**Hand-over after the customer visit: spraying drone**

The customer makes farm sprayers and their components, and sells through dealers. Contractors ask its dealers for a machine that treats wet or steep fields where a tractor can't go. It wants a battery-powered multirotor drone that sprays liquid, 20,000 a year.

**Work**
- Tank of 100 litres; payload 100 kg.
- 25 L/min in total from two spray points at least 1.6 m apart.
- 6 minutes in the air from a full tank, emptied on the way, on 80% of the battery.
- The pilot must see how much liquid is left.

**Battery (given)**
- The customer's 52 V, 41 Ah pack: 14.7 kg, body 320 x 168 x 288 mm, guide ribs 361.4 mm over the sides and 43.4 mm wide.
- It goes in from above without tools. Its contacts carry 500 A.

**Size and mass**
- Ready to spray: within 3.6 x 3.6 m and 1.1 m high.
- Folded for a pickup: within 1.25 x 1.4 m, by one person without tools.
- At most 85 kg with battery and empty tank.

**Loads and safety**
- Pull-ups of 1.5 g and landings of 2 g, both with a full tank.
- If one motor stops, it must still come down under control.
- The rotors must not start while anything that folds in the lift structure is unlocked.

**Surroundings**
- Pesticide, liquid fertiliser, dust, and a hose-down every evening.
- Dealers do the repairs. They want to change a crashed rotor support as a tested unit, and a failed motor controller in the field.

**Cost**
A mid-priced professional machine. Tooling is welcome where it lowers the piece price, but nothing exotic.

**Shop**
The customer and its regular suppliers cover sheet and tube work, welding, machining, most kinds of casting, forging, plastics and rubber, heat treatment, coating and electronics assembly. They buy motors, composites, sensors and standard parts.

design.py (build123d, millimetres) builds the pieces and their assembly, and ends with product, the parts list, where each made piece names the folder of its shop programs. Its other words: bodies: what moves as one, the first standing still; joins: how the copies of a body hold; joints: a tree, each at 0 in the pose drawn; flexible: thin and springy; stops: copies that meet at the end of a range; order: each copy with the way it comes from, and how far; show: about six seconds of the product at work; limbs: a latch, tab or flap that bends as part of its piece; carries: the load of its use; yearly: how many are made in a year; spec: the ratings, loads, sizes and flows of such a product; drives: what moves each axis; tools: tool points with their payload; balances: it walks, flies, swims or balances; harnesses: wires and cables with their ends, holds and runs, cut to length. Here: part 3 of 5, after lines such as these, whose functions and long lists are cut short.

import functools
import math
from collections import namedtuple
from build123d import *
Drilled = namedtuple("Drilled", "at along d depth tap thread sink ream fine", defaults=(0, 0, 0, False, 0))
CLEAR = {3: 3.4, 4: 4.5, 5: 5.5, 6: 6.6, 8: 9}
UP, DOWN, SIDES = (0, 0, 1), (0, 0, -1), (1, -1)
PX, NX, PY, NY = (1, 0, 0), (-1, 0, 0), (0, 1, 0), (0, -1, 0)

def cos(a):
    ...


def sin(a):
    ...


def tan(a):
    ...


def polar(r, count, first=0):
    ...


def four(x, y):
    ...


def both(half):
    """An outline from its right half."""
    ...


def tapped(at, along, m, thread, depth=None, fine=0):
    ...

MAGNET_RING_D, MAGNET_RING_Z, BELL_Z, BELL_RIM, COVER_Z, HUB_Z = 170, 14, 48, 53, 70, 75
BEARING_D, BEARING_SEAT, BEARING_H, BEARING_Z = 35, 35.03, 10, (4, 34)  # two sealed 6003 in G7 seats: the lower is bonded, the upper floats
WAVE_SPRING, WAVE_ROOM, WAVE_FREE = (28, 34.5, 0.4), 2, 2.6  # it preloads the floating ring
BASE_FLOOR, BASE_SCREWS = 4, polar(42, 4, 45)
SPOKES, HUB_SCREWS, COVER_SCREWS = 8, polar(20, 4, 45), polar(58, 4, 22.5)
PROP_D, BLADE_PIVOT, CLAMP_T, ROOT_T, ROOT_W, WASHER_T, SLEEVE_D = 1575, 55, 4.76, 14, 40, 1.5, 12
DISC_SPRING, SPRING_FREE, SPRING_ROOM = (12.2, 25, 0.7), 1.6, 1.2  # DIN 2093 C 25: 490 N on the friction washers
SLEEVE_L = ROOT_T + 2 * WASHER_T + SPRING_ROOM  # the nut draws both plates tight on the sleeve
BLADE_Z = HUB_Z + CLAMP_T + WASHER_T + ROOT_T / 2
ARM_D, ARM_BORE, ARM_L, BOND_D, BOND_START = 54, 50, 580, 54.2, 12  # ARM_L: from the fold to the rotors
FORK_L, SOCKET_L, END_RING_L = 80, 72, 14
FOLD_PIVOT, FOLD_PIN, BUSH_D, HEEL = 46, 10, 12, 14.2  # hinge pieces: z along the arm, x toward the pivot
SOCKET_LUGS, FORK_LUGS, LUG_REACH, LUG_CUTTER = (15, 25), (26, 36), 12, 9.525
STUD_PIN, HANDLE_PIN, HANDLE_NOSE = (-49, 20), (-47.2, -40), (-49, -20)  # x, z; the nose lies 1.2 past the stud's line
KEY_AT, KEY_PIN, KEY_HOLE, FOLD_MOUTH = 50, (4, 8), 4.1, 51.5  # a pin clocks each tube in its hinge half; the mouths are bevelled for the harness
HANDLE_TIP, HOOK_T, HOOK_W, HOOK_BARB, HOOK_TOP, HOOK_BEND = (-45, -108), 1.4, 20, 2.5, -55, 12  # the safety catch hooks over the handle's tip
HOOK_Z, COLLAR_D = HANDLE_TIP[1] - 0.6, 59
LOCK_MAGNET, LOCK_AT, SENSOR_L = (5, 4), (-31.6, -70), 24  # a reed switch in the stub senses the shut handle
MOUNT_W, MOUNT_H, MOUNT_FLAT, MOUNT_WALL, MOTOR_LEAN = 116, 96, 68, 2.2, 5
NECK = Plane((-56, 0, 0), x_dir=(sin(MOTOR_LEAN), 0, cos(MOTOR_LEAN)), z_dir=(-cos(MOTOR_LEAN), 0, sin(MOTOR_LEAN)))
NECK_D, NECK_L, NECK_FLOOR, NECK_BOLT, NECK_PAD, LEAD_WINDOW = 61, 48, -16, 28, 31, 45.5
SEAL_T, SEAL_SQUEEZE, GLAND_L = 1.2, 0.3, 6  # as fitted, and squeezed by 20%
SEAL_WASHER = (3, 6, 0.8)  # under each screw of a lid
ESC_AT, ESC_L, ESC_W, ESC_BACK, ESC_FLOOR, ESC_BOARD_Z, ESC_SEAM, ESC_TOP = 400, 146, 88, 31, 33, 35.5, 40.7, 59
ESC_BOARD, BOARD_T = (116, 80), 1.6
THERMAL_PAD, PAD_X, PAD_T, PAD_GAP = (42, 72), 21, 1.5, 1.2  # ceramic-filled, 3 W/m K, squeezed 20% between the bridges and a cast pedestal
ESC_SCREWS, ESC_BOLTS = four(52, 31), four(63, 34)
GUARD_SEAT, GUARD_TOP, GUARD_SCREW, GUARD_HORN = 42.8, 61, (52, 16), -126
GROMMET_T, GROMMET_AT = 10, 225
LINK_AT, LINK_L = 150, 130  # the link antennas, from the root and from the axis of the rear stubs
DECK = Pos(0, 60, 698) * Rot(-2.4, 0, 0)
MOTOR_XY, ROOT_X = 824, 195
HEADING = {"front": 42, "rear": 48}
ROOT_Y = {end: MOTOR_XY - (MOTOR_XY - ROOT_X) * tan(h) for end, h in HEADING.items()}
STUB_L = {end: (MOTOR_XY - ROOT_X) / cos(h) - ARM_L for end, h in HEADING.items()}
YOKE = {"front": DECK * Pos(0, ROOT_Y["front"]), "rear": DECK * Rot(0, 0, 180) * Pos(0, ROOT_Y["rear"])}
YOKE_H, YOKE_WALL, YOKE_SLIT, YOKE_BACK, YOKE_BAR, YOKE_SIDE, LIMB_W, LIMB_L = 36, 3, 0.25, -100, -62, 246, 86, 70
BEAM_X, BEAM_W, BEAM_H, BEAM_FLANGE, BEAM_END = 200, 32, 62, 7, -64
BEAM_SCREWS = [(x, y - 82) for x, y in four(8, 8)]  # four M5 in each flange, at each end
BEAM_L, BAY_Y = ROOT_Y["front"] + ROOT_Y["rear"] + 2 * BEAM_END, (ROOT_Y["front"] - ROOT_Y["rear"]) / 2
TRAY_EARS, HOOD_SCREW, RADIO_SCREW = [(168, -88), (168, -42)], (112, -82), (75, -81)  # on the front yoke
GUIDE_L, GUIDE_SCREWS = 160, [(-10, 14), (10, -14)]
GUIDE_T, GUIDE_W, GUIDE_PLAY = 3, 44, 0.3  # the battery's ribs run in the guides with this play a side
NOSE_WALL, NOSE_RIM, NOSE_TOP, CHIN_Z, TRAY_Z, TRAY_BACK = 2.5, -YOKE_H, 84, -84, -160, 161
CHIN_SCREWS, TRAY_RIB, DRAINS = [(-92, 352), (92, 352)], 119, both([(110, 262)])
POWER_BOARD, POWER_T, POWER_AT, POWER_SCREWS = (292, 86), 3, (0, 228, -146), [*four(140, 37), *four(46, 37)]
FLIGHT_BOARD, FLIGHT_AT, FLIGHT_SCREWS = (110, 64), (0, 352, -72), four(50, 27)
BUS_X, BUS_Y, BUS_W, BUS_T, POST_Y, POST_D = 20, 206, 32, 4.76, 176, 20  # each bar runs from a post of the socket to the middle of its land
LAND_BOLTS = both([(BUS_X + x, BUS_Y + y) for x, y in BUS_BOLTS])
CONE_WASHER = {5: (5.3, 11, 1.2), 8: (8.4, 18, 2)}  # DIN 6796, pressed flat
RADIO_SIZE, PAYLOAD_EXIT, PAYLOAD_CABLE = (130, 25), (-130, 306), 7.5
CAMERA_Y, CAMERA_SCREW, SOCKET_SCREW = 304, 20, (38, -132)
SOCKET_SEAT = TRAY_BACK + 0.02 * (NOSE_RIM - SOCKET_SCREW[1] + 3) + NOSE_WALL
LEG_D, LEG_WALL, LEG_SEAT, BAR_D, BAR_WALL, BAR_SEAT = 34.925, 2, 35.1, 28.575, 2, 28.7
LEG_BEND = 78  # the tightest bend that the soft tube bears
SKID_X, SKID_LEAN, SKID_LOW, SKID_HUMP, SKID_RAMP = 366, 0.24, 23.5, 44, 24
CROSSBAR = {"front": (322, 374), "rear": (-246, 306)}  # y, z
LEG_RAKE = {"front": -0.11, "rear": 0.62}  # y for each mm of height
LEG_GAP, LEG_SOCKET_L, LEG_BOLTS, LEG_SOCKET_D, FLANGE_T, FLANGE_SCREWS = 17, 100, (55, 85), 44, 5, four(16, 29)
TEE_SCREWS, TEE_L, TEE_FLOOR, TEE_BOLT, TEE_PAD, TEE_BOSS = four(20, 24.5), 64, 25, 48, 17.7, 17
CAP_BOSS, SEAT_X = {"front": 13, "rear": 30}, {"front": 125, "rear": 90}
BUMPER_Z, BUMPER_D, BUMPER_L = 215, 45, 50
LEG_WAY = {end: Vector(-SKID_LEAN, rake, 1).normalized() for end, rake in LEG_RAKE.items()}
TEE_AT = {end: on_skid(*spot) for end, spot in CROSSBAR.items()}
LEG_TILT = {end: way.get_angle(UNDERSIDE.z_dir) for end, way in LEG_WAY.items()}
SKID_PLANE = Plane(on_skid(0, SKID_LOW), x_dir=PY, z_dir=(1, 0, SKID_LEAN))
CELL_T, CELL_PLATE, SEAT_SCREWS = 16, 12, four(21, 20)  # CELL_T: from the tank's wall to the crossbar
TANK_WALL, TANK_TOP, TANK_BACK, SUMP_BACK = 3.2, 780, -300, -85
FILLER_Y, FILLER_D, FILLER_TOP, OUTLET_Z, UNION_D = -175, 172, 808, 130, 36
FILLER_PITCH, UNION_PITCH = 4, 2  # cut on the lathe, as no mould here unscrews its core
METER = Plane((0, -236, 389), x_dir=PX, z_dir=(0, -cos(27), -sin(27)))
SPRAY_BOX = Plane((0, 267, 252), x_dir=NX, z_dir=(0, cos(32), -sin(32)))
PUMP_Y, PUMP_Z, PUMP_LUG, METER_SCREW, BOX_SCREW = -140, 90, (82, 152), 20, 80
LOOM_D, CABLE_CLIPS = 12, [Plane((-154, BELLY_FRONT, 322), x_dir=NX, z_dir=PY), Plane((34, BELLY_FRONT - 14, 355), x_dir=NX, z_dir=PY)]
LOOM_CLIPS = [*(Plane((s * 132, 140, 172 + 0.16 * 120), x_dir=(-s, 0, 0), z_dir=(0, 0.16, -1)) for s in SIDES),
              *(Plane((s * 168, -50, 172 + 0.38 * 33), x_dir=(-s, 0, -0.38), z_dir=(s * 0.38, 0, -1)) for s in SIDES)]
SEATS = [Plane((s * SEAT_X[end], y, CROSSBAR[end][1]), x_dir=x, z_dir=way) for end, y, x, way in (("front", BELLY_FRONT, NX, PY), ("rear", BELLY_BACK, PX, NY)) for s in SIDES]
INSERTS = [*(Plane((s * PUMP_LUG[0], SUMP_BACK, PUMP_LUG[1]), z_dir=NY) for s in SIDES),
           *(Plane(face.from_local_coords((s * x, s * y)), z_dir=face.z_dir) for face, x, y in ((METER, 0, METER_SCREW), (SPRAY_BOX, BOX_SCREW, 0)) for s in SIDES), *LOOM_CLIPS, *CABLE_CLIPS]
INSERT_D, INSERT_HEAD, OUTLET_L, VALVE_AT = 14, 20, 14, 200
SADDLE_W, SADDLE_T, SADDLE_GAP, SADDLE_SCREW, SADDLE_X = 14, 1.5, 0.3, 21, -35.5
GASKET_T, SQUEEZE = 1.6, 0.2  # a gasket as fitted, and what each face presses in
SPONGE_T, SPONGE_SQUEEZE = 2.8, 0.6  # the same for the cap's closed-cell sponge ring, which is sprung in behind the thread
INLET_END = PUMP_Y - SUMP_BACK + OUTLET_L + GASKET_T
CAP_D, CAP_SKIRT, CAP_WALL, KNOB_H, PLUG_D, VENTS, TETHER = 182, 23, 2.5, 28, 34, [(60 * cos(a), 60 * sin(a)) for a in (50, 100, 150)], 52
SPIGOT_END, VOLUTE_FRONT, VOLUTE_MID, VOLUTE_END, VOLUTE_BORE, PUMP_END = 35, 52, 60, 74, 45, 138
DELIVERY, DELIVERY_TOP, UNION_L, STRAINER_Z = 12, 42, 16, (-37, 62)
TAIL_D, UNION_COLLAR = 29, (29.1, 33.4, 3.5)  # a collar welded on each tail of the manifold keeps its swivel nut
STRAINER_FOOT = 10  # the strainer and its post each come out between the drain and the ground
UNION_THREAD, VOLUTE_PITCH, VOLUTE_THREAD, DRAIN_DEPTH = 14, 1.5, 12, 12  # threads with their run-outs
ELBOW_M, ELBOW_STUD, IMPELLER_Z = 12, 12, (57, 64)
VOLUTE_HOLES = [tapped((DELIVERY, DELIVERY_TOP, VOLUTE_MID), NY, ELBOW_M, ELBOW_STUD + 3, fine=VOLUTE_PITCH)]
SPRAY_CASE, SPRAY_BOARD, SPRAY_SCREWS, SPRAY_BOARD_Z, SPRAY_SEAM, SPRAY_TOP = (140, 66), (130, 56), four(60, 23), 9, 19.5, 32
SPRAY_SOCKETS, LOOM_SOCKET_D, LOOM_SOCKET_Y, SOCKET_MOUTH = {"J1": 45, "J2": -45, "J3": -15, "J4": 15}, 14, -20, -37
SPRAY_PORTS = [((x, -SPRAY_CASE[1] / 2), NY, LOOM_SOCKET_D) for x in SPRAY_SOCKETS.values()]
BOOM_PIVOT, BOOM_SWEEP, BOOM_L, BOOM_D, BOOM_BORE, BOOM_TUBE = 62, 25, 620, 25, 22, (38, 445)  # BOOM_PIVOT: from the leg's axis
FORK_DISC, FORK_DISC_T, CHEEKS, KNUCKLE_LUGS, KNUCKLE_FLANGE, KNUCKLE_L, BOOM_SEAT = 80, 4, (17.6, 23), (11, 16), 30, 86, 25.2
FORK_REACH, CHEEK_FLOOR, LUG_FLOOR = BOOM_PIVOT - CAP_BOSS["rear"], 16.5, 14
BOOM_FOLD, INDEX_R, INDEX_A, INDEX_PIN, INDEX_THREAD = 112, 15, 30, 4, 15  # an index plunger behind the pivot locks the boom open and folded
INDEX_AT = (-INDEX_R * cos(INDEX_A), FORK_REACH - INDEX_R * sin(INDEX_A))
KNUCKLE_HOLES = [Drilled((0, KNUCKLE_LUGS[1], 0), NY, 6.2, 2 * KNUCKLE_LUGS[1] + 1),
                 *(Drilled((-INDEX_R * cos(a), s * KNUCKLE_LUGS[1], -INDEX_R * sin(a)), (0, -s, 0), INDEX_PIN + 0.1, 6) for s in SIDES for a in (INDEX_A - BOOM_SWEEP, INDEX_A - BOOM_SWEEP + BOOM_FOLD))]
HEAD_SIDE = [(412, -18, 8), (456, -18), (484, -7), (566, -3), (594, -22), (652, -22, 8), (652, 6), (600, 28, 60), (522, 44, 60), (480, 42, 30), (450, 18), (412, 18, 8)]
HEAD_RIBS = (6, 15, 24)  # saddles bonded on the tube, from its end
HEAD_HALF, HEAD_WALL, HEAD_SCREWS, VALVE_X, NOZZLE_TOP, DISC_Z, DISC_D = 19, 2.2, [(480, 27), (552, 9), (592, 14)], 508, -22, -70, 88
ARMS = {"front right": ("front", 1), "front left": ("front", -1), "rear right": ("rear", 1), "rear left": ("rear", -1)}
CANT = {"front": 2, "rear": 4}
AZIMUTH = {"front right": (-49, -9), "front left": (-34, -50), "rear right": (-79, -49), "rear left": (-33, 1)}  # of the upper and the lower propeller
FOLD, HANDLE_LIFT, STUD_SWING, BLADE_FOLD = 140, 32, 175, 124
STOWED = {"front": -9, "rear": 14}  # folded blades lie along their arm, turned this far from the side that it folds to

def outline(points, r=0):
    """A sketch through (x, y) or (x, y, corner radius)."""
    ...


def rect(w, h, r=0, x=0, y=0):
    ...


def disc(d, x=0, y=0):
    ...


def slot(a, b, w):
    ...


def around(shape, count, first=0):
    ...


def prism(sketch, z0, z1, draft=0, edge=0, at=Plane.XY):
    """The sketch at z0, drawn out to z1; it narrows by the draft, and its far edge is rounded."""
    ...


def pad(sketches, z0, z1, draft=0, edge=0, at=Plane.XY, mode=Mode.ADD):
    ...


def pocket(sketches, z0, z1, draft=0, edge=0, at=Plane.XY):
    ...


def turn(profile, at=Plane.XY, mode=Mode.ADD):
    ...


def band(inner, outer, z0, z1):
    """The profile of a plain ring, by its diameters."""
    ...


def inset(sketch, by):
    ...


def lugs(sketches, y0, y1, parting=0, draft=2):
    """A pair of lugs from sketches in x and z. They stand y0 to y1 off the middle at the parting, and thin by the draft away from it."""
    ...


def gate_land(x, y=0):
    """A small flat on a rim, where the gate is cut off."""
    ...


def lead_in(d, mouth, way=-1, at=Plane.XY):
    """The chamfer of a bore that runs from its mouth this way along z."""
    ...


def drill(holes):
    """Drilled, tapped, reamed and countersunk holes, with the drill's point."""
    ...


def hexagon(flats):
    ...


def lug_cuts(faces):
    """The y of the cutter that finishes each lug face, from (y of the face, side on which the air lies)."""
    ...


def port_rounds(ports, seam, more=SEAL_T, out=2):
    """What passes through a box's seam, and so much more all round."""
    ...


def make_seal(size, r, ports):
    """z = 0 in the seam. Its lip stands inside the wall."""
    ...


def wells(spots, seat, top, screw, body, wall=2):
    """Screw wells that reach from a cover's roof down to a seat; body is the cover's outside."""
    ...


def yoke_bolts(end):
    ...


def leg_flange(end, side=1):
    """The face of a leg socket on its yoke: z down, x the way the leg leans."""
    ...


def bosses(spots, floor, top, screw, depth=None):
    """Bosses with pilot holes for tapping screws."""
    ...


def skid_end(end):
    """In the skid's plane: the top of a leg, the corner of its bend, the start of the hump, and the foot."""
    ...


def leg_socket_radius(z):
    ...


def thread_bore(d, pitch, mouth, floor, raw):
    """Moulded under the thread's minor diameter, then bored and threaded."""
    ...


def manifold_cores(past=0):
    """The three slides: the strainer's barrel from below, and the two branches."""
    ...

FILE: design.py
def make_manifold():
    """x through the pumps, y up, z away from the tank."""
    low, high = STRAINER_Z
    inlet, rise = INLET_END, OUTLET_Z - PUMP_Z
    with BuildPart() as manifold:
        turn([(0, low), (UNION_D / 2, low), (UNION_D / 2, low + UNION_THREAD), (UNION_D / 2 + 0.5, low + UNION_THREAD + 1), (UNION_D / 2 + 0.5, high - 0.6, 3), (2.5, high), (0, high)], Plane.ZX)
        pad(disc(TAIL_D), -SPIGOT_END, SPIGOT_END, at=Plane.YZ)
        pad(disc(TAIL_D - 2 * inlet * tan(0.55), 0, rise), 0, inlet, 0.55)
        add(manifold_cores(), mode=Mode.SUBTRACT)
        pocket(disc(TAIL_D - 5.5, 0, rise), inlet, 0, 1)
    return manifold.part


def make_strainer():
    """A mesh sleeve between the tank's outlet and the two branches. Its stem stands on the post."""
    foot, top = STRAINER_FOOT, STRAINER_Z[1] - 4
    with BuildPart() as strainer:
        turn([(11, 17), (14.6, 17), (14.55, 23), (12, 23), (12, top), (0, top), (0, foot), (4, foot), (4, foot + 2), (2, foot + 4), (2, top - 1), (11, top - 1)])
        pocket(around(rect(3, 1.2, 0, 11.5), 20), 25, 54)
    return strainer.part


def make_strainer_post():
    """It stands in the drain cap; its fins centre it in the barrel."""
    high = STRAINER_FOOT - STRAINER_Z[0] + GASKET_T
    with BuildPart() as post:
        pad(disc(27), 0, 2)
        pad(around(rect(26.6, 2.4), 4)[:2], 2, high, 0.55)
    return post.part


def make_union_nut(raw=False):
    """z = 0 where its flange bears on the collar."""
    with BuildPart() as nut:
        pad([disc(43), *around(rect(6, 3, 0, 21.5), 16)], UNION_L, -3, 1)
        thread_bore(UNION_D, UNION_PITCH, UNION_L, 0, raw)
        pocket(disc(TAIL_D + 0.6), 0, -3)
    return nut.part


def make_drain_cap(raw=False):
    with BuildPart() as cap:
        pad([disc(43), *around(rect(7, 3, 0, 22), 8)], DRAIN_DEPTH, -3, 1)
        thread_bore(UNION_D, UNION_PITCH, DRAIN_DEPTH, 0, raw)
    return cap.part


def volute_core(past=0):
    return prism(disc(10.2 + 2 * past * tan(0.55), VOLUTE_MID, DELIVERY), DELIVERY_TOP + past, 8, 0.55, at=Plane.ZX)


def make_volute(raw=False):
    r, start = VOLUTE_BORE / 2, SPIGOT_END + GASKET_T
    with BuildPart() as volute:
        turn([(0, start), (UNION_D / 2 + 0.15, start), (UNION_D / 2 + 0.3, VOLUTE_FRONT), (r + 3.8, VOLUTE_FRONT, 2), (r + 4, VOLUTE_MID), (r + 3.7, VOLUTE_END), (0, VOLUTE_END)])
        pad(disc(18, VOLUTE_MID, DELIVERY), 0, DELIVERY_TOP, at=Plane.ZX)
        add([volute_room(), volute_core()], mode=Mode.SUBTRACT)
        gate_land(-r - 3.85)
        turn([(0, start), (14.5, start), (14, VOLUTE_FRONT), (10, VOLUTE_FRONT + 1), (10, VOLUTE_FRONT + 3), (0, VOLUTE_FRONT + 3)], mode=Mode.SUBTRACT)
        if not raw:
            turn(band(UNION_D, UNION_D + 4, start, start + UNION_THREAD), mode=Mode.SUBTRACT)
            pocket(disc(VOLUTE_BORE), VOLUTE_END, VOLUTE_END - VOLUTE_THREAD)
            drill(VOLUTE_HOLES)
    return volute.part


def volute_room():
    return prism(disc(VOLUTE_BORE - 1.2 * VOLUTE_PITCH), VOLUTE_END, VOLUTE_FRONT + 2.6, 0.55)


def dee(d):
    """A shaft's section with a flat."""
    return disc(d).cut(rect(d, d, 0, d - 1)).face()


def make_impeller():
    """It turns anticlockwise about z, and its vanes sweep back."""
    hub, back = IMPELLER_Z
    with BuildPart() as impeller:
        pad(disc(40), back - 2, back)
        pad(around(outline([(8, 0), (9.2, 1.3), (18, -7.4), (16.9, -8.7)]), 6), back - 2, hub - 1.5, 1)
        pad(disc(12.5), back - 2, hub, 1)
        pocket(dee(8.25), hub, back, 0.55)
    return impeller.part


def make_pump_motor(side):
    """The sealed motor with its outer magnet ring and can. Its flange seats on the volute, with the O-ring in a groove."""
    reach = side * (SUMP_BACK - PUMP_Y)
    with BuildPart() as motor:
        turn([(0, 66), (VOLUTE_BORE / 2, 66), (VOLUTE_BORE / 2, VOLUTE_END + GASKET_T), (25.1, VOLUTE_END + GASKET_T), (25.1, VOLUTE_END), (27, VOLUTE_END),
              (27, 90), (24, 92), (24, 114), (30, 120), (30, 128), (24, 134), (0, 134)])
        pad([disc(7, x, y) for x, y in polar(30, 4, 45)], 118, 130)
        pad([disc(5.5, x, y) for x, y in polar(30, 4, 45)], 130, 132.5, 0, 1)
        pad(around(rect(3, 2, 0, 24.5), 8, 22.5), 91, 117)
        pad(rect(24, 14, 2, 0, -30), PUMP_LUG[0] - 6, PUMP_LUG[0] + 8)
        pad(rect(16, 30, 3, 0, 10), 132, PUMP_END + 6)
        pad(outline([(0, 20), (0, 38), (reach - side * 4, 52), (reach - side * 4, 70), (reach, 70), (reach, 40), (side * 20, 10)]), PUMP_LUG[0] - 6, PUMP_LUG[0] + 8)
        pocket(disc(CLEAR[5], PUMP_LUG[1] - PUMP_Z, PUMP_LUG[0]), -70, 70, at=Plane.YZ)
        pocket(disc(24.2), 66, 88.1)
    return motor.part


def make_pump_magnet():
    with BuildPart() as magnet:
        pad(disc(24), IMPELLER_Z[1], 88)
        pad(dee(8), IMPELLER_Z[0] + 0.3, IMPELLER_Z[1])
        pocket(disc(4), IMPELLER_Z[0], IMPELLER_Z[0] + 12)
    return magnet.part


def wing_nut(start, end, at):
    """The nut of a hose tail, with its wings along x."""
    pad(hexagon(15), start, end, at=at)
    pad(rect(30, 2.5, 1), end - 9, end, at=at)


def make_elbow():
    with BuildPart() as elbow:
        turn([(0, -ELBOW_STUD), (ELBOW_M / 2, -ELBOW_STUD), (ELBOW_M / 2, 0), (8.5, 0), (8.5, 23, 5), (0, 23)])
        pad(disc(13, 0, 15), 0, 14, at=Plane.YZ)
        wing_nut(14, 25, Plane((0, 0, 15), x_dir=UP, z_dir=PX))
        pocket(disc(8.2), -ELBOW_STUD, 19.5)
        pocket(disc(8, 0, 15), 0, 25, at=Plane.YZ)
    return elbow.part


def make_flow_meter():
    with BuildPart() as meter:
        pad(rect(50, 66, 5), 0, 34, 0, 4)
        pad([rect(54, 70, 6), *(disc(8, x, y) for x, y in four(26, 28))], 24, 28)
        pad([disc(4.5, x, y) for x, y in four(27.4, 28)], 28, 29.5)
        pad([Pos(17, s * 12) * hexagon(16) for s in SIDES], -52, 58, at=Plane.ZX)
        pocket([disc(8, 17, s * 12) for s in SIDES], -52, 58, at=Plane.ZX)
        pocket([disc(CLEAR[5], 0, s * METER_SCREW) for s in SIDES], 0, 4)
        pocket([disc(9.5, 0, s * METER_SCREW) for s in SIDES], 4, 34)
    return meter.part


def bar_clip(wide):
    """The clip by which a bought unit grips a crossbar along x, with its two pinch screws."""
    pad(disc(BAR_D + 6), -wide / 2, wide / 2, at=Plane.YZ)
    pad(rect(wide, 8, 1), 0, BAR_D / 2 + 10)
    pad([disc(6, s * wide / 4, BAR_D / 2 + 6) for s in SIDES], -6.5, 6.5, at=Plane.XZ)
    pocket(disc(BAR_D), -100, 100, at=Plane.YZ)


def saddle(way, wall, ears, hole, x=0):
    """Half a clamp round a crossbar along x, above it (1) or below (-1)."""
    add(prism(disc(BAR_D + 2 * wall), x - 20, x + 20, at=Plane.YZ).intersect(prism(rect(SADDLE_W, 60, 0, x), way * SADDLE_GAP, way * 30)).solid())
    pad(rect(SADDLE_W, 2 * SADDLE_SCREW + 10, 4, x), way * SADDLE_GAP, way * (SADDLE_GAP + ears))
    pocket([disc(hole, x, s * SADDLE_SCREW) for s in SIDES], 0, way * (SADDLE_GAP + ears))
    pocket(disc(BAR_D), -100, 100, at=Plane.YZ)


def make_valve(side):
    """Behind the crossbar: the inlet faces the middle, and one of the two outlets is capped."""
    along = Plane((0, -36, 0), x_dir=UP, z_dir=(side, 0, 0))
    with BuildPart() as valve:
        turn([(0, -42), (9, -42), (9, -28), (12, -28), (12, -10), (15, -10), (15, 10), (12, 10), (12, 30), (0, 30)], along)
        pad(around(rect(3, 2, 0, 15), 16), -9, 9, at=along)
        for s in SIDES:
            wing_nut(0, 28, Plane((side * 24, -36, 0), x_dir=(-side * sin(40), 0, s * cos(40)), z_dir=(side * cos(40), 0, s * sin(40))))
        wing_nut(-42, -33, along)
        pad(rect(SADDLE_W - 3, 12, 0, side * SADDLE_X, -29.5), SADDLE_GAP, 8.5)
        saddle(1, 3, 10, 4, side * SADDLE_X)
    return valve.part


def make_saddle_clip():
    with BuildPart() as clip:
        saddle(-1, SADDLE_T, SADDLE_T, CLEAR[4])
    return clip.part


def make_rear_radar():
    with BuildPart() as radar:
        pad(rect(54, 42, 7, 0, -40), -8, 22, 0, 3, at=Plane.XZ)
        pad(rect(58, 46, 9, 0, -40), 8, 17, at=Plane.XZ)
        pocket([rect(20, 1.4, 0, -10, z) for z in range(-52, -27, 4)], 22, 21, at=Plane.XZ)
        pad(rect(28, 14), -22, 0)
        bar_clip(30)
    return radar.part


def make_floodlight():
    with BuildPart() as lamp:
        pad(rect(86, 44, 7, 0, -46), 14, -12, 0, 2, at=Plane.XZ)
        pocket([disc(11, x, z) for x in range(-30, 31, 15) for z in (-38, -54)], -12, -9, 30, at=Plane.XZ)
        pad(rect(40, 12), -26, 0)
        bar_clip(40)
    return lamp.part


def make_spray_seal():
    return make_seal(SPRAY_CASE, 6, SPRAY_PORTS)


def make_loom_socket():
    """A potted right-angle socket on the spray board; its barrel lies in the seals."""
    wall = SPRAY_CASE[1] / 2
    with BuildPart() as socket:
        pad(rect(16, 13, 1, 0, LOOM_SOCKET_Y), SPRAY_BOARD_Z + BOARD_T, SPRAY_SEAM + 8)
        pad(disc(LOOM_SOCKET_D, 0, SPRAY_SEAM), -LOOM_SOCKET_Y, -SOCKET_MOUTH, at=Plane.XZ)
        pad(disc(LOOM_SOCKET_D + 4, 0, SPRAY_SEAM), wall + 0.2, wall + 2.2, at=Plane.XZ)
    return socket.part


def make_spray_case():
    with BuildPart() as case:
        pad(rect(*SPRAY_CASE, 6), 0, SPRAY_SEAM - SEAL_T, 0.6)
        pad(slot((-BOX_SCREW, 0), (BOX_SCREW, 0), 15), 0, 3)
        pocket(rect(SPRAY_CASE[0] - 4.4, SPRAY_CASE[1] - 4.4, 3.8), SPRAY_SEAM - SEAL_T, 2.2, 0.6, 1)
        add(port_rounds(SPRAY_PORTS, SPRAY_SEAM), mode=Mode.SUBTRACT)
        bosses(SPRAY_SCREWS, 2.2, SPRAY_BOARD_Z, 2.9)
        pocket([disc(CLEAR[5], s * BOX_SCREW) for s in SIDES], 0, 3)
    return case.part


def make_spray_lid():
    outside = prism(rect(*SPRAY_CASE, 6), SPRAY_SEAM + SEAL_T, SPRAY_TOP, 1, 2.5)
    with BuildPart() as lid:
        add(outside)
        pocket(rect(SPRAY_CASE[0] - 4, SPRAY_CASE[1] - 4, 4), SPRAY_SEAM + SEAL_T, SPRAY_TOP - 2, 1, 0.5)
        wells(SPRAY_SCREWS, SPRAY_BOARD_Z + BOARD_T, SPRAY_TOP, 2.9, outside)
        add(port_rounds(SPRAY_PORTS, SPRAY_SEAM), mode=Mode.SUBTRACT)
    return lid.part


# Booms

CHEEK_CUTS, KNUCKLE_CUTS = lug_cuts([(CHEEKS[0], -1), (CHEEKS[1], 1)]), lug_cuts([(KNUCKLE_LUGS[0], -1), (KNUCKLE_LUGS[1], 1)])


def boom_fork_holes(side):
    """The four screws follow the raked leg; y is up."""
    rake = math.degrees(math.atan(LEG_RAKE["rear"]))
    return [*(Drilled((side * (u * sin(rake) + v * cos(rake)), u * cos(rake) - v * sin(rake), 0), UP, CLEAR[5], FORK_DISC_T + 0.5) for u, v in TEE_SCREWS),
            Drilled((0, CHEEKS[1], FORK_REACH), NY, 6.2, 2 * CHEEKS[1] + 1), tapped((side * INDEX_AT[0], -CHEEKS[1], INDEX_AT[1]), PY, 8, 8, fine=1)]


def make_boom_fork(side, raw=False):
    with BuildPart() as fork:
        pad(disc(FORK_DISC), 0, FORK_DISC_T, 3)
        add(lugs([outline([(-side * 28, 1), (side * 28, 1), (side * 9, FORK_REACH + 12, 10), (-side * 18, FORK_REACH + 12, 14)])], CHEEKS[0] - 0.9, CHEEKS[1] + 0.9, draft=1))
        add([rib.rotate(Axis.Z, s * 90) for s in SIDES for rib in lugs([outline([(20, 1), (39, 1), (38, 5), (22, FORK_REACH - 12), (20, FORK_REACH - 12)])], -2.5, 2.5)])
        gate_land(FORK_DISC / 2 - 0.5)
        if not raw:
            pocket([rect(FORK_DISC, LUG_CUTTER, 0, 0, y) for y in CHEEK_CUTS], CHEEK_FLOOR, FORK_REACH + 20)
            drill(boom_fork_holes(side))
    return fork.part

def make_boom_knuckle(raw=False):
    """z along the boom, x forward. The heels of its lugs meet the fork's disc when the boom is open."""
    with BuildPart() as knuckle:
        add(lugs([outline([(-20.6, KNUCKLE_FLANGE), (-19.5, -23.3, 3), (12.8, -19.5, 6), (14, KNUCKLE_FLANGE)])], KNUCKLE_LUGS[0] - 0.9, KNUCKLE_LUGS[1] + 0.9, KNUCKLE_FLANGE, 0.8))
        turn([(10, KNUCKLE_FLANGE), (27, KNUCKLE_FLANGE), (26.8, KNUCKLE_FLANGE + 4), (16.4, KNUCKLE_FLANGE + 4, 2), (15.5, KNUCKLE_L), (12.3, KNUCKLE_L), (11.5, BOOM_TUBE[0] + 0.4), (9.7, BOOM_TUBE[0] + 0.4)])
        gate_land(26.5)
        if not raw:
            pocket(disc(BOOM_SEAT), KNUCKLE_L, BOOM_TUBE[0])
            pocket([rect(80, LUG_CUTTER, 0, 0, y) for y in KNUCKLE_CUTS], -30, LUG_FLOOR)
            lead_in(BOOM_SEAT, KNUCKLE_L)
            drill(KNUCKLE_HOLES)
    return knuckle.part


def make_boom_sleeve():
    start = KNUCKLE_FLANGE + 4
    with BuildPart() as sleeve:
        turn([(24.8, start), (27, start), (26.4, 78), (23.5, 79), (23, 92, 20), (15.5, 112), (15.3, 118), (BOOM_SEAT / 2 + 0.1, 118), (BOOM_SEAT / 2, 109.5), (14.2, 109.5), (20.8, 91.6, 18), (21.3, 77.4), (24.2, 76.4)])
    return sleeve.part


def head_seats():
    """The tube, the check valve and the atomizer's neck pass through the seam of the head."""
    return [prism(disc(BOOM_SEAT), 400, BOOM_TUBE[1], at=Plane.YZ), prism(disc(14.4, 0, VALVE_X), -14, 0, at=Plane.ZX), prism(disc(22, 0, BOOM_L), -30, -16, at=Plane.ZX)]


def head_body(way, wall=0):
    side = outline(HEAD_SIDE, 12)
    return prism(inset(side, wall) if wall else side, 0, way * (HEAD_HALF - wall), 2, 6.5 - wall)


def make_head_shell(way):
    """x along the boom, y up. The shell on +z takes the screws' heads."""
    with BuildPart() as shell:
        add(head_body(way))
        add(head_body(way, HEAD_WALL), mode=Mode.SUBTRACT)
        for back in HEAD_RIBS:
            add(prism(rect(2, 40, 0, BOOM_TUBE[1] - back), way * HEAD_HALF, 0, 0.6).intersect(head_body(way, 1)).solid())
        add(head_seats(), mode=Mode.SUBTRACT)
        if way > 0:
            wells(HEAD_SCREWS, 0, HEAD_HALF, 2.9, head_body(way))
        else:
            bosses(HEAD_SCREWS, HEAD_WALL - HEAD_HALF, 0, 2.9)
    return shell.part


def make_atomizer():
    """Sealed motor with its feed pipe and check valve; z up, the boom toward -x."""
    valve, neck = VALVE_X - BOOM_L, NOZZLE_TOP + HEAD_WALL + 0.55
    with BuildPart() as motor:
        turn([(0, -10), (13, -10), (13, neck), (11, neck), (11, NOZZLE_TOP), (25, NOZZLE_TOP), (25, -33), (28, -33), (28, -58), (34, -62), (0, -62)])
        pad(disc(11, 0, -39), valve, 0, at=Plane.YZ)
        turn([(0, -46), (11, -46), (11, -26), (7, -22), (7, 13), (0, 13)], Pos(valve, 0))
        pad(disc(16, 0, -36), valve - 30, valve + 22, at=Plane.YZ)
        pad(disc(11, 0, 4), valve - 14, valve, at=Plane.YZ)
        pocket(disc(10.1), -62, -41.9)
    return motor.part


def make_atomizer_shaft():
    with BuildPart() as shaft:
        pad(disc(10), -42, DISC_Z + 2)
        pad(dee(8), DISC_Z + 2, DISC_Z - 7.8)
        pocket(disc(4), DISC_Z - 8, DISC_Z + 4)
    return shaft.part


def make_atomizer_collar():
    with BuildPart() as collar:
        turn([(25.15, 0), (28.5, 0), (28.3, 10), (25.05, 10)])
    return collar.part


def make_spray_disc():
    with BuildPart() as spinner:
        pad(disc(DISC_D), 0, 2)
        pad(around(rect(6, 1.8, 0, DISC_D / 2 - 4), 36), 2, 8, 1.5)
        pad(disc(14), 0, -8, 2)
        pad(around(rect(22, 1.6, 0, 16), 6), 0, -4, 2)
        pocket(dee(8.25), -8, 2, 0.55)
    return spinner.part


# Where each copy sits, what moves with it, and the order in which it is fitted

PLACES, BODIES, JOINS, JOINTS, DRIVES, STOPS, LIMBS, ORDER = {}, {"airframe": []}, [], [], [], [], [], []
FLIP = Rot(180, 0, 0)


def at(place, *p):
    return [round(v, 3) for v in (place * Pos(*p or (0, 0, 0))).position]


def toward(place, way=UP):
    return [round(v, 6) for v in (place * Pos(way)).position - place.position]


def frame(origin, z, x=None):
    return Location(Plane(origin, x_dir=x, z_dir=z))


def copy(name, place, body="airframe"):
    PLACES.setdefault(name, []).append(place)
    BODIES.setdefault(body, []).append(f"{name}-{len(PLACES[name])}")
    return BODIES[body][-1]


def put(steps, name, places, body="airframe", way=UP, travel=40):
    """One step of the order: a copy, or several alike, brought in from `way` of their own frame."""
    many = places if isinstance(places, list) else [places]
    names = [copy(name, place, body) for place in many]
    steps.append({"put": names, **({"from": toward(many[0], way), "travel": travel} if steps else {})})
    return names if many is places else names[0]


def put_group(steps, name, inner, way, travel=100):
    steps += [{"group": name, "steps": inner}, {"put": ["@" + name], **({"path": way} if isinstance(way[0], list) else {"from": list(way), "travel": travel})}]


def spots(place, points, z, turned=Pos()):
    return [place * Pos(x, y, z) * turned for x, y in points]


def bolt(steps, name, m, place, grip, body="airframe"):
    """A bolt whose head bears at `place`, and its lock nut."""
    put(steps, name, place, body, travel=grip + 15)
    put(steps, f"Lock nut M{m}", place * Pos(0, 0, -grip) * FLIP, body, travel=15)


def sealed_screws(steps, name, places, body="airframe"):
    put(steps, "Sealing washer M3", places, body)
    put(steps, name, [place * Pos(0, 0, SEAL_WASHER[2]) for place in places], body)


def hinge(name, on, moves, place, axis=UP, **more):
    JOINTS.append({"name": name, "type": "hinge", "on": on, "moves": moves, "at": at(place), "axis": toward(place, axis), **more})


def fold_side(end, side):
    return -side if end == "front" else side


def crosswise(arm):
    """The rotor angles at which an arm's blades are folded."""
    end, side = ARMS[arm]
    return {f"{arm} {which} rotor": fold_side(end, side) * (90 - azimuth) + way * STOWED[end] for which, way, azimuth in zip(("upper", "lower"), SIDES, AZIMUTH[arm])}


def blades_folded(arm):
    return {f"{arm} {which} blade {k}": 90 * way * s for which, way in zip(("upper", "lower"), SIDES) for k, s in enumerate(SIDES, 1)}


def arm_frame(end, side):
    """On the tube's axis at the fold, x outward."""
    fore = 1 if end == "front" else -1
    heading = fore * (90 - side * (90 - HEADING[end]))
    return DECK * Pos(side * ROOT_X, fore * ROOT_Y[end]) * Rot(0, 0, heading) * Pos(STUB_L[end], 0)


def tube_frame(end, side):
    return arm_frame(end, side) * Rot(-fold_side(end, side) * CANT[end], 0, 0)


def mount_frame(end, side):
    return tube_frame(end, side) * Pos(ARM_L + NECK.origin.X, 0) * Rot(0, -MOTOR_LEAN, 0) * Pos(-NECK.origin.X, 0)


def motor_frame(end, side, lower):
    return mount_frame(end, side) * Rot(180 * lower, 0, 0) * Pos(0, 0, MOUNT_H / 2)


def esc_frame(end, side, lower):
    return tube_frame(end, side) * Pos(ESC_AT, 0) * Rot(180 * lower - 90, 0, 0)


def tee_frame(end, side):
    return frame((side * TEE_AT[end].X, *CROSSBAR[end]), (-side, 0, 0), (0, LEG_RAKE[end], 1))


def boom_frame(side):
    return Pos(side * (TEE_AT["rear"].X + BOOM_PIVOT), *CROSSBAR["rear"]) * Rot(0, 0, side * (90 - BOOM_SWEEP) - 90)


def pump_frame(side):
    return frame((0, PUMP_Y, PUMP_Z), (side, 0, 0), (0, side, 0))


def elbow_frame(side):
    return Pos(at(pump_frame(side), DELIVERY, DELIVERY_TOP, VOLUTE_MID)) * Rot(0, 0, -125 if side > 0 else -44)


def beam_screws(lower):
    for end in YOKE:
        put(ORDER, "Sunk screw M5x12", spots(YOKE[end] * Rot(0, 180 * lower, 0), both([(BEAM_X + x, y) for x, y in BEAM_SCREWS]), YOKE_H), travel=15)


def fit_frame():
    put(ORDER, "Front lower yoke", YOKE["front"] * Rot(0, 180, 0))
    for side in SIDES:
        steps, beam = [], DECK * Pos(0, BAY_Y) * Rot(0, 0, 90 - 90 * side) * Pos(BEAM_X, 0)
        put(steps, "Side beam", beam * Rot(90, 0, 0))
        put(steps, "Battery guide", beam * Pos(-BEAM_W / 2, 0), way=NX)
        put(steps, "Sunk screw M4x10", [beam * frame((-BEAM_W / 2 - GUIDE_T, -y, z), NX) for y, z in GUIDE_SCREWS])
        put_group(ORDER, f"beam {side}", steps, toward(DECK), 70)
    put(ORDER, "Rear lower yoke", YOKE["rear"] * Rot(0, 180, 0), travel=50)
    beam_screws(True)
    for side in SIDES:
        steps, skid = [], frame((side * SKID_PLANE.origin.X, 0, SKID_LOW), (1, 0, side * SKID_LEAN), PY)
        tube = put(steps, "Right skid" if side > 0 else "Left skid", skid)
        for end, way in zip(YOKE, SIDES):
            JOINS.append([put(steps, "Foot", skid * frame((skid_end(end)[3].X, LEG_BEND, 0), PY, (way, 0, 0)), way=DOWN), tube, "glue"])
        low = TEE_AT["front"] + LEG_WAY["front"] * ((BUMPER_Z - TEE_AT["front"].Z) / LEG_WAY["front"].Z)
        JOINS.append([put(steps, "Boom bumper", frame((side * low.X, low.Y, low.Z), (-side * SKID_LEAN, LEG_RAKE["front"], 1)), travel=480), tube, "glue"])
        sockets = {end: Location(leg_flange(end, side)) * Rot(0, LEG_TILT[end], 0) for end in YOKE}
        for end, socket in sockets.items():
            put(steps, f"{end.title()} leg socket", socket, way=DOWN, travel=100)
        put_group(ORDER, f"skid {side}", steps, toward(DECK, DOWN))
        for end, socket in sockets.items():
            put(ORDER, "Cap screw M5x12", spots(Location(leg_flange(end, side)), FLANGE_SCREWS, FLANGE_T), travel=100)
            for z in LEG_BOLTS:
                bolt(ORDER, "Cap screw M5x50", 5, socket * frame((0, leg_socket_radius(z), z), PY), 2 * leg_socket_radius(z))


def fit_crossbar(end):
    steps, middle = [], Pos(0, *CROSSBAR[end])
    bar = put(steps, f"{end.title()} crossbar", middle * frame((0, 0, 0), PX, (0, LEG_RAKE[end], 1)))
    JOINS.append([put(steps, "Floodlight" if end == "front" else "Rear radar", middle, way=PX, travel=320), bar, "clamp"])
    for side in SIDES:
        put(steps, f"{end.title()} tee", tee_frame(end, side), way=DOWN, travel=50)
        bolt(steps, "Cap screw M5x45", 5, tee_frame(end, side) * frame((0, side * TEE_PAD, TEE_BOLT), (0, side, 0)), 2 * TEE_PAD)
        if end == "rear":
            clip = middle * Pos(side * (VALVE_AT + SADDLE_X), 0)
            put(steps, "Right valve" if side > 0 else "Left valve", middle * Pos(side * VALVE_AT, 0))
            JOINS.append([put(steps, "Saddle clip", clip, way=DOWN), bar, "clamp"])
            put(steps, "Button screw M4x10", spots(clip, [(0, s * SADDLE_SCREW) for s in SIDES], -SADDLE_GAP - SADDLE_T, FLIP))
    put_group(ORDER, f"{end} crossbar", steps, [[0, -120 * LEG_RAKE[end], -120], [0, math.copysign(200, CROSSBAR[end][0]), 0]])
    for side in SIDES:
        put(ORDER, f"{end.title()} leg cap", tee_frame(end, side), way=DOWN)
        if end == "rear":
            put(ORDER, "Right boom fork" if side > 0 else "Left boom fork", middle * frame((side * (TEE_AT[end].X + CAP_BOSS[end]), 0, 0), (side, 0, 0), (0, side, 0)))
        # The folded boom passes over low heads
        name, head = ("Button screw M5x50", CAP_BOSS[end] + FORK_DISC_T) if end == "rear" else ("Cap screw M5x30", CAP_BOSS[end])
        put(ORDER, name, spots(tee_frame(end, side), TEE_SCREWS, -head, FLIP), travel=55)


def fit_tray():
    steps, power = [], []
    put(steps, "Nose tray", DECK)
    JOINS.append([put(steps, "Cable grommet", DECK * Pos(*PAYLOAD_EXIT, CHIN_Z), travel=60), "Nose tray-1", "snap"])
    JOINS.extend([drain, "Nose tray-1", "snap"] for drain in put(steps, "Vent", spots(DECK, DRAINS, TRAY_Z, FLIP)))
    put(steps, "Battery socket", DECK, way=NY)
    put(steps, "Button screw M4x10", [DECK * frame((s * SOCKET_SCREW[0], SOCKET_SEAT, SOCKET_SCREW[1]), PY) for s in SIDES], travel=15)
    camera = DECK * Pos(0, CAMERA_Y, CHIN_Z)
    parts = [copy("Camera base", camera), copy("Camera head", camera * Pos(0, 0, -27), "camera")]
    steps.append({"put": parts, "from": toward(DECK, DOWN), "travel": 90})
    put(steps, "Button screw M3x8", spots(camera, both([(CAMERA_SCREW, 0)]), NOSE_WALL), travel=60)
    hinge("camera tilt", "airframe", "camera", camera * Pos(0, 0, -27), NX, range=[-15, 75])
    DRIVES.append({"joint": "camera tilt", "by": parts, "rated": 0.03, "peak": 0.06, "speed": 60})
    put(power, "Distribution board", DECK * Pos(POWER_AT))
    put(power, "Bus bar", spots(DECK, both([(BUS_X, BUS_Y)]), POWER_AT[2] + POWER_T))
    top = POWER_AT[2] + POWER_T + BUS_T
    put(power, "Conical washer M5", spots(DECK, LAND_BOLTS, top))
    put(power, "Cap screw M5x20", spots(DECK, LAND_BOLTS, top + CONE_WASHER[5][2]))
    put(power, "Washer M5", spots(DECK, LAND_BOLTS, POWER_AT[2], FLIP))
    put(power, "Lock nut M5", spots(DECK, LAND_BOLTS, POWER_AT[2] - 1, FLIP))
    put_group(steps, "distribution", power, toward(DECK), 130)
    put(steps, "Conical washer M8", spots(DECK, both([(BUS_X, POST_Y)]), top), travel=130)
    put(steps, "Cap screw M8x16", spots(DECK, both([(BUS_X, POST_Y)]), top + CONE_WASHER[8][2]), travel=130)
    put(steps, "Tapping screw 2.9x9.5", spots(DECK * Pos(POWER_AT), POWER_SCREWS, POWER_T), travel=130)
    put(steps, "Flight board", DECK * Pos(FLIGHT_AT))
    put(steps, "Tapping screw 2.9x9.5", spots(DECK * Pos(FLIGHT_AT), FLIGHT_SCREWS, BOARD_T), travel=50)
    put_group(ORDER, "tray", steps, [[0, 0, -80], [0, 400, 0]])
    put(ORDER, "Button screw M4x10", spots(YOKE["front"], both(TRAY_EARS), NOSE_RIM - 3, FLIP), travel=15)


def fit_union(steps, tail):
    """tail: the end of one of the manifold's tails."""
    seat = tail * Pos(0, 0, -UNION_COLLAR[2])
    put(steps, "Union nut", seat)
    JOINS.append([put(steps, "Union collar", seat), "Manifold-1", "weld"])
    put(steps, "Union gasket", tail * Pos(0, 0, -SQUEEZE))


def fit_pumps(steps):
    unit, middle = [], Pos(0, PUMP_Y, PUMP_Z)
    put(unit, "Manifold", middle * Rot(90, 0, 0))
    for tail in (frame((0, PUMP_Y - INLET_END, OUTLET_Z), PY), *(pump_frame(side) * Pos(0, 0, SPIGOT_END) for side in SIDES)):
        fit_union(unit, tail)
    drain = middle * Pos(0, 0, STRAINER_Z[0] - GASKET_T)
    put(unit, "Strainer", middle, way=DOWN, travel=100)
    put(unit, "Strainer post", drain, way=DOWN, travel=50)
    put(unit, "Union gasket", drain * Pos(0, 0, -SQUEEZE), way=DOWN)
    put(unit, "Drain cap", drain, way=DOWN)
    for side, hand in zip(SIDES, ("Right", "Left")):
        pump, drive, body = pump_frame(side), [], f"{hand.lower()} impeller"
        put(unit, "Volute", pump)
        put(unit, "Hose elbow", elbow_frame(side))
        parts = [copy(f"{hand} pump motor", pump), copy(f"{hand} pump magnet", pump, body)]
        drive.append({"put": parts})
        put(drive, "Pump seal", pump * Pos(0, 0, VOLUTE_END + GASKET_T / 2), way=DOWN)
        put(drive, "Impeller", pump, body, DOWN)
        put(drive, "Washer M4", pump * Pos(0, 0, IMPELLER_Z[0]) * FLIP, body)
        put(drive, "Button screw M4x10", pump * Pos(0, 0, IMPELLER_Z[0] - 1) * FLIP, body)
        put_group(unit, f"{hand.lower()} pump drive", drive, toward(pump), 40)
        hinge(f"{hand.lower()} pump", "airframe", body, pump)
        DRIVES.append({"joint": f"{hand.lower()} pump", "by": parts, "rated": 0.12, "peak": 0.25, "speed": 54000})
    put_group(steps, "pumps", unit, NY, 180)
    put(steps, "Cap screw M5x12", [Location(p.offset(4)) for p in INSERTS[:2]], travel=15)


def fit_spray_box(steps):
    unit, box = [], Location(SPRAY_BOX)
    put(steps, "Spray case", box)
    put(steps, "Cap screw M5x12", spots(box, both([(BOX_SCREW, 0)]), 3))
    put(steps, "Spray seal", box * Pos(0, 0, SPRAY_SEAM) * Rot(0, 180, 0), way=DOWN)
    board = put(unit, "Spray board", box * Pos(0, 0, SPRAY_BOARD_Z))
    JOINS.extend([socket, board, "solder"] for socket in put(unit, "Loom socket", [box * Pos(x, 0) for x in SPRAY_SOCKETS.values()]))
    put_group(steps, "spray board", unit, toward(box), 40)
    put(steps, "Spray seal", box * Pos(0, 0, SPRAY_SEAM))
    put(steps, "Spray lid", box)
    sealed_screws(steps, "Tapping screw 2.9x9.5", spots(box, SPRAY_SCREWS, SPRAY_BOARD_Z + BOARD_T + 2))


def fit_tank():
    steps, cap = [], []
    tank = put(steps, "Tank", Pos())
    JOINS.append([put(steps, "Neck ring", Pos(0, FILLER_Y, FILLER_TOP)), tank, "weld"])
    JOINS.append([put(steps, "Tank outlet", frame((0, SUMP_BACK, OUTLET_Z), NY)), tank, "weld"])
    for plane in INSERTS:
        JOINS.append([put(steps, "Tank insert", Location(plane), travel=15), tank, "weld"])
    seats = [Location(seat) for seat in SEATS]
    for number, seat in enumerate(seats, 1):
        cell = []
        JOINS.append([put(cell, "Load cell", seat), boot := put(cell, "Tine boot", seat, way=DOWN), "glue"])
        JOINS.append([tank, boot, "rests"])
        put_group(steps, f"load cell {number}", cell, toward(seat))
    put(steps, "Flow meter", Location(METER))
    put(steps, "Cap screw M5x12", spots(Location(METER), [(0, s * METER_SCREW) for s in SIDES], 4), travel=50)
    fit_spray_box(steps)
    for name, clips in (("Loom clip", LOOM_CLIPS), ("Cable clip", CABLE_CLIPS)):
        for clip in clips:
            put(steps, name, Location(clip))
            put(steps, "Cap screw M5x12", Location(clip.offset(3)))
    fit_pumps(steps)
    filler = Pos(0, FILLER_Y, FILLER_TOP + SPONGE_T) * Rot(0, 0, -90)
    lid = put(cap, "Filler cap", filler, "filler cap")
    JOINS.append([put(cap, "Filler plug", filler * Pos(0, 0, KNOB_H), "filler cap"), lid, "snap"])
    JOINS.extend([vent, lid, "snap"] for vent in put(cap, "Vent", spots(filler, VENTS, CAP_WALL), "filler cap"))
    JOINS.append([put(cap, "Cap gasket", filler * Pos(0, 0, -SPONGE_T - SPONGE_SQUEEZE), "filler cap", DOWN), lid, "press"])
    put_group(steps, "filler cap", cap, UP, 40)
    JOINTS.append({"name": "filler cap", "type": "screw", "on": "airframe", "moves": "filler cap", "at": at(filler), "axis": list(UP), "pitch": FILLER_PITCH, "range": [0, 1440], "comes_out": True})
    fit_crossbar("front")
    put_group(ORDER, "tank", steps, NY, 800)
    fit_crossbar("rear")
    for seat in seats:
        put(ORDER, "Seat clamp", seat * Pos(0, 0, CELL_T + BAR_D / 2), travel=100)
        put(ORDER, "Cap screw M4x30", spots(seat, SEAT_SCREWS, CELL_T + BAR_D / 2 + 4))


def fit_boom(side):
    hand = "right" if side > 0 else "left"
    steps, nozzle, body, spinner, boom = [], [], f"{hand} boom", f"{hand} spray disc", boom_frame(side)
    along, head, tip = boom * frame((0, 0, 0), PX, (0, side, 0)), boom * Rot(90, 0, 0), boom * Pos(BOOM_L, 0)
    knuckle, fork = put(steps, "Boom knuckle", along, body), f"{hand.title()} boom fork-1"
    tube = put(steps, "Boom tube", along * Pos(0, 0, BOOM_TUBE[0]), body, travel=60)
    JOINS.append([put(steps, "Boom grommet", along * Pos(0, 0, BOOM_TUBE[1] - 2 * GROMMET_T), body), tube, "press"])
    JOINS.extend([piece, tube, "glue"] for piece in (knuckle, put(steps, "Boom sleeve", along, body, travel=430), put(steps, "Head shell plain", head, body, DOWN)))
    parts = [copy("Atomizer", tip, body), copy("Atomizer shaft", tip, spinner)]
    nozzle.append({"put": parts})
    JOINS.append([put(nozzle, "Atomizer collar", tip * Pos(0, 0, -33), body), parts[0], "glue"])
    put(nozzle, "Spray disc", tip * Pos(0, 0, DISC_Z), spinner, DOWN)
    put(nozzle, "Washer M4", tip * Pos(0, 0, DISC_Z - 8) * FLIP, spinner)
    put(nozzle, "Button screw M4x10", tip * Pos(0, 0, DISC_Z - 9) * FLIP, spinner)
    put_group(steps, f"{hand} atomizer", nozzle, toward(head), 70)
    put(steps, "Boom spacer", boom * Pos(0, 0, -KNUCKLE_LUGS[0]), body, NX)
    for s in SIDES:
        put(steps, "Nylon washer M6", boom * frame((0, 0, s * KNUCKLE_LUGS[1]), (0, 0, s)), body)
    put_group(ORDER, body, steps, toward(along), 80)
    bolt(ORDER, "Button screw M6x55", 6, boom * Pos(0, 0, CHEEKS[1]), 2 * CHEEKS[1])
    put(ORDER, "Head shell screwed", head, body)
    put(ORDER, "Tapping screw 2.9x9.5", spots(head, HEAD_SCREWS, 2), body)
    index = PLACES[f"{hand.title()} boom fork"][0] * frame((side * INDEX_AT[0], 0, INDEX_AT[1]), NY)
    unit, seat = [], index * Pos(0, 0, KNUCKLE_LUGS[1] + 0.4 + INDEX_THREAD)
    plunger = [copy("Plunger body", seat), copy("Plunger", seat, f"{hand} plunger")]
    unit.append({"put": plunger})
    put(unit, "Thin nut M8x1", index * Pos(0, 0, CHEEKS[1]), way=DOWN)
    put_group(ORDER, f"{hand} plunger", unit, toward(index), 30)
    JOINTS.append({"name": f"{hand} boom lock", "type": "slide", "on": "airframe", "moves": f"{hand} plunger", "at": at(seat), "axis": toward(seat), "range": [0, INDEX_PIN], "holds_by": plunger})
    hinge(f"{hand} boom fold", "airframe", body, boom, (0, 0, side), range=[0, BOOM_FOLD], holds_by=[plunger[1], knuckle], after={f"{hand} boom lock": INDEX_PIN})
    STOPS.append({"joint": f"{hand} boom fold", "at": 0, "between": [knuckle, fork]})
    hinge(f"{hand} atomizer", body, spinner, tip)
    DRIVES.append({"joint": f"{hand} atomizer", "by": parts, "rated": 0.12, "peak": 0.25, "speed": 72000})


def fit_motor(steps, arm, lower):
    name, body, motor = f"{arm} {'lower' if lower else 'upper'} rotor", f"{arm} arm", motor_frame(*ARMS[arm], lower)
    unit, rotor, turned = [], [], motor * Rot(0, 0, AZIMUTH[arm][lower])
    bell = put(rotor, "Rotor bell", turned, name)
    shaft, magnets = put(rotor, "Motor shaft", turned, name, travel=80), put(rotor, "Magnet ring", turned, name, DOWN, 60)
    base, stator = put(unit, "Motor base", motor, body), put(unit, "Stator", motor, body)
    JOINS.extend([[shaft, bell, "press"], [magnets, bell, "glue"], [stator, base, "glue"]])
    for z, way in zip(BEARING_Z, (DOWN, UP)):
        rings = [copy("Bearing outer ring", motor * Pos(0, 0, z), body), copy("Bearing inner ring", motor * Pos(0, 0, z), name)]
        unit.append({"put": rings, "from": toward(motor, way), "travel": 25})
        JOINS.append([rings[1], shaft, "press"])
        if way == DOWN:
            JOINS.append([rings[0], base, "glue"])
            put(unit, "Bearing spacer", motor * Pos(0, 0, z + BEARING_H), name)
            put(unit, "Wave spring", motor * Pos(0, 0, BEARING_Z[1] - (WAVE_ROOM + WAVE_FREE) / 2), body)
    put_group(unit, name, rotor, toward(motor), 60)
    JOINS.append([put(unit, "Circlip", motor * Pos(0, 0, BEARING_Z[0] - 1), name, DOWN, 15), shaft, "snap"])
    put_group(steps, name.replace("rotor", "motor"), unit, toward(motor), 40)
    put(steps, "Cap screw M5x12", spots(motor, BASE_SCREWS, BASE_FLOOR), body, travel=90)
    put(steps, "Cooling cover", turned, name)
    put(steps, "Button screw M3x8", spots(turned, COVER_SCREWS, COVER_Z), name, travel=15)
    hinge(name, body, name, motor, (0, 0, fold_side(*ARMS[arm])))
    DRIVES.append({"joint": name, "by": [stator, magnets], "rated": 16, "peak": 26, "speed": 12600})


def fit_propeller(arm, lower):
    name, hub = f"{arm} {'lower' if lower else 'upper'}", motor_frame(*ARMS[arm], lower) * Rot(0, 0, AZIMUTH[arm][lower])
    steps, rotor, pivots, top = [], f"{name} rotor", both([(BLADE_PIVOT, 0)]), BLADE_Z + ROOT_T / 2
    plate = put(steps, "Clamp plate", hub * Pos(0, 0, HUB_Z), rotor)
    JOINS.extend([stud, plate, "press"] for stud in put(steps, "Blade bolt", spots(hub, pivots, HUB_Z, FLIP), rotor))
    put_group(ORDER, f"{name} clamp", steps, toward(hub), 40)
    steps = ORDER
    put(steps, "Cap screw M5x16", spots(hub, HUB_SCREWS, HUB_Z + CLAMP_T), rotor)
    put(steps, "Blade sleeve", spots(hub, pivots, HUB_Z + CLAMP_T), rotor)
    washers = put(steps, "Friction washer", spots(hub, pivots, HUB_Z + CLAMP_T), rotor)
    for k, washer in enumerate(washers):
        root = hub * Rot(0, 0, 180 * k) * Pos(BLADE_PIVOT, 0, BLADE_Z) * Rot(180 * lower, 0, 0)
        body, hand = f"{name} blade {k + 1}", "CCW" if (fold_side(*ARMS[arm]) > 0) != lower else "CW"
        blade, core = copy(f"Blade {hand}", root, body), copy(f"Blade core {hand}", root, body)
        put_group(steps, body, [{"put": [core]}, {"put": [blade], "from": toward(hub), "travel": 40}], toward(hub), 40)
        JOINS.append([blade, core, "overmould"])
        hinge(body, rotor, body, root, range=[-BLADE_FOLD, BLADE_FOLD], holds_by=[washer, blade])
    put(steps, "Friction washer", spots(hub, pivots, top), rotor)
    put(steps, "Disc spring", spots(hub, pivots, top + WASHER_T + (SPRING_ROOM - SPRING_FREE) / 2), rotor)
    put(steps, "Clamp plate", hub * Pos(0, 0, HUB_Z + CLAMP_T + SLEEVE_L), rotor)
    put(steps, "Lock nut M8", spots(hub, pivots, HUB_Z + 2 * CLAMP_T + SLEEVE_L), rotor)


def fit_key(steps, joint, z, hub, body="airframe"):
    JOINS.append([put(steps, "Key pin", joint * frame((ARM_BORE / 2 + 0.1, 0, z), PX), body, travel=15), hub, "glue"])


def fit_stub(steps, arm, joint):
    end, unit = ARMS[arm][0], []
    stub = put(unit, f"{end.title()} stub", joint * Pos(0, 0, -STUB_L[end]))
    JOINS.append([put(unit, "Lock sensor", joint, travel=90), stub, "glue"])
    fork = put(unit, "Hinge fork", joint, travel=80)
    fit_key(unit, joint, -KEY_AT, fork)
    JOINS.append([put(unit, "Root grommet", joint * Pos(0, 0, GROMMET_T - STUB_L[end]), way=DOWN), stub, "press"])
    JOINS.extend([[fork, stub, "glue"], *([f"{end.title()} {half} yoke-1", stub, "clamp"] for half in ("upper", "lower"))])
    put_group(steps, f"{arm} stub", unit, toward(joint, DOWN))
    return stub, fork


def fit_controllers(steps, arm):
    body, controllers = f"{arm} arm", [esc_frame(*ARMS[arm], lower) for lower in (0, 1)]
    for number, esc in enumerate(controllers, len(PLACES["ESC housing"]) - 1):
        JOINS.append([put(steps, "Thermal pad", esc * Pos(PAD_X, 0, ESC_BOARD_Z - PAD_GAP), body), f"ESC housing-{number}", "glue"])
        put(steps, "ESC board", esc * Pos(0, 0, ESC_BOARD_Z), body)
        put(steps, "ESC seal", esc * Pos(0, 0, ESC_SEAM) * FLIP, body, DOWN)
        put(steps, "ESC seal", esc * Pos(0, 0, ESC_SEAM), body)
        put(steps, "ESC lid", esc, body)
        sealed_screws(steps, "Button screw M3x10", spots(esc, ESC_SCREWS, ESC_BOARD_Z + BOARD_T + 2), body)

def fit_arm(arm):
    """An arm is built, wired and tested as a module with its stub, and laid into the open yoke."""
    end, side = ARMS[arm]
    steps, lever, body, tube_at = [], [], f"{arm} arm", tube_frame(end, side)
    joint = arm_frame(end, side) * frame((0, 0, 0), PX, (0, fold_side(end, side), 0))
    pivot = arm_frame(end, side) * Pos(0, fold_side(end, side) * FOLD_PIVOT)
    socket = put(steps, "Arm socket", joint, body)
    for s in SIDES:
        JOINS.append([put(steps, "Fold bush", pivot * frame((0, 0, s * SOCKET_LUGS[1]), (0, 0, s)), body, travel=15), socket, "press"])
    tube = put(steps, f"{arm} arm tube".capitalize(), tube_at, body, PX, 80)
    fit_key(steps, joint, KEY_AT, socket, body)
    JOINS.append([put(steps, "Tube grommet", joint * Pos(0, 0, GROMMET_AT), body, travel=330), tube, "press"])
    JOINS.extend([put(steps, "Slot liner", tube_at * Rot(turned, 0, 0), body, NY), tube, "glue"] for turned in (0, 180))
    ring = put(steps, "End ring", joint * Pos(0, 0, SOCKET_L + 2.5 - END_RING_L) * Rot(0, 0, 90), body, travel=500)
    lamp = put(steps, "Lamp collar", tube_at * frame((ESC_AT - ESC_L / 2 - 0.3, 0, 0), NX, PY), body, DOWN, 290)
    mount = put(steps, "Motor mount", mount_frame(end, side), body, -NECK.z_dir, 80)
    JOINS.extend([piece, tube, "glue"] for piece in (socket, ring, lamp, mount))
    bolt(steps, "Cap screw M5x70", 5, tube_at * Pos(ARM_L + NECK.origin.X - NECK_BOLT, 0, NECK_PAD), 2 * NECK_PAD, body)
    stud_pin, handle_pin = (joint * Pos(x, 0, z) * frame((0, 0, 0), PY, (HANDLE_PIN[0] - STUD_PIN[0], 0, HANDLE_PIN[1] - STUD_PIN[1])) for x, z in (STUD_PIN, HANDLE_PIN))
    put(steps, "Socket pin", stud_pin, f"{arm} stud")
    put(steps, "Latch stud", stud_pin * Rot(0, 90, 0), f"{arm} stud")
    stub, fork = fit_stub(steps, arm, joint)
    put(steps, "Pivot pin", pivot * Pos(0, 0, FORK_LUGS[1]), travel=90)
    put(steps, "Washer M6", pivot * FLIP * Pos(0, 0, FORK_LUGS[1]))
    put(steps, "Button screw M6x12", pivot * FLIP * Pos(0, 0, FORK_LUGS[1] + 1.6))
    handle = put(lever, "Latch handle", joint * Rot(90, 0, 0), f"{arm} handle")
    JOINS.append([put(lever, "Lock magnet", joint * frame((LOCK_AT[0] - 0.2, 0, LOCK_AT[1]), NX), f"{arm} handle", DOWN), handle, "glue"])
    put(lever, "Handle pin", handle_pin, f"{arm} stud")
    put_group(steps, f"{arm} handle", lever, toward(handle_pin, PX), 30)
    catch = put(steps, "Latch catch", joint, way=DOWN, travel=300)
    JOINS.append([catch, stub, "glue"])
    LIMBS.append({"name": f"{arm} catch", "of": catch, "box": [[HOOK_TOP - 1, -HOOK_W, HOOK_Z - 2 * HOOK_T], [-COLLAR_D / 2 - 0.2, HOOK_W, HOOK_Z + 2 * HOOK_BARB]],
                  "at": at(joint, -COLLAR_D / 2 - 0.2, 0, HOOK_Z - HOOK_T / 2), "axis": toward(joint, NY), "range": [0, HOOK_BEND]})
    if end == "rear":
        JOINS.append([put(steps, "Link antenna", arm_frame(end, side) * Pos(LINK_AT - STUB_L[end], 0), way=DOWN, travel=50), stub, "glue"])
    for lower in (0, 1):
        JOINS.append([put(steps, "ESC housing", esc_frame(end, side, lower), body, travel=60), tube, "clamp"])
    for lower in (0, 1):
        put(steps, "Seal screw M4x45", spots(esc_frame(end, side, lower), ESC_BOLTS[:2], ESC_FLOOR), body, travel=70)
        guard = tube_at * Pos(ESC_AT, 0) * Rot(180 * lower, 0, 0)
        put(steps, "ESC guard", guard, body)
        put(steps, "Button screw M3x8", spots(guard, [(s * GUARD_SCREW[0], s * GUARD_SCREW[1]) for s in SIDES], GUARD_SEAT + 2), body)
        fit_motor(steps, arm, lower)
    fit_controllers(steps, arm)
    put_group(ORDER, body, steps, toward(DECK), 120)
    neighbour = arm.replace(end, "rear" if end == "front" else "front")
    unlocked = {f"{arm} catch": HOOK_BEND, f"{arm} handle": HANDLE_LIFT}
    ready = {**crosswise(neighbour), **crosswise(arm), **blades_folded(arm), **unlocked, f"{arm} stud": 90}
    # The front arms fold first, and the rear arms come to lie against them
    hinge(f"{arm} fold", "airframe", body, pivot, (0, 0, fold_side(end, side)), range=[0, FOLD], holds_by=[handle, fork], after=ready)
    hinge(f"{arm} stud", body, f"{arm} stud", stud_pin, range=[0, STUD_SWING], holds_by="hand", after=unlocked)
    hinge(f"{arm} handle", f"{arm} stud", f"{arm} handle", handle_pin, range=[0, HANDLE_LIFT], holds_by=[handle, fork], after={f"{arm} catch": HOOK_BEND})
    STOPS.extend({"joint": f"{arm} fold", "at": angle, "between": [socket, fork]} for angle in (0, FOLD))


def close_yokes():
    for end, place in YOKE.items():
        put(ORDER, f"{end.title()} upper yoke", place, travel=110)
        put(ORDER, "Cap screw M6x50", spots(place, yoke_bolts(end), YOKE_H), travel=60)
    beam_screws(False)
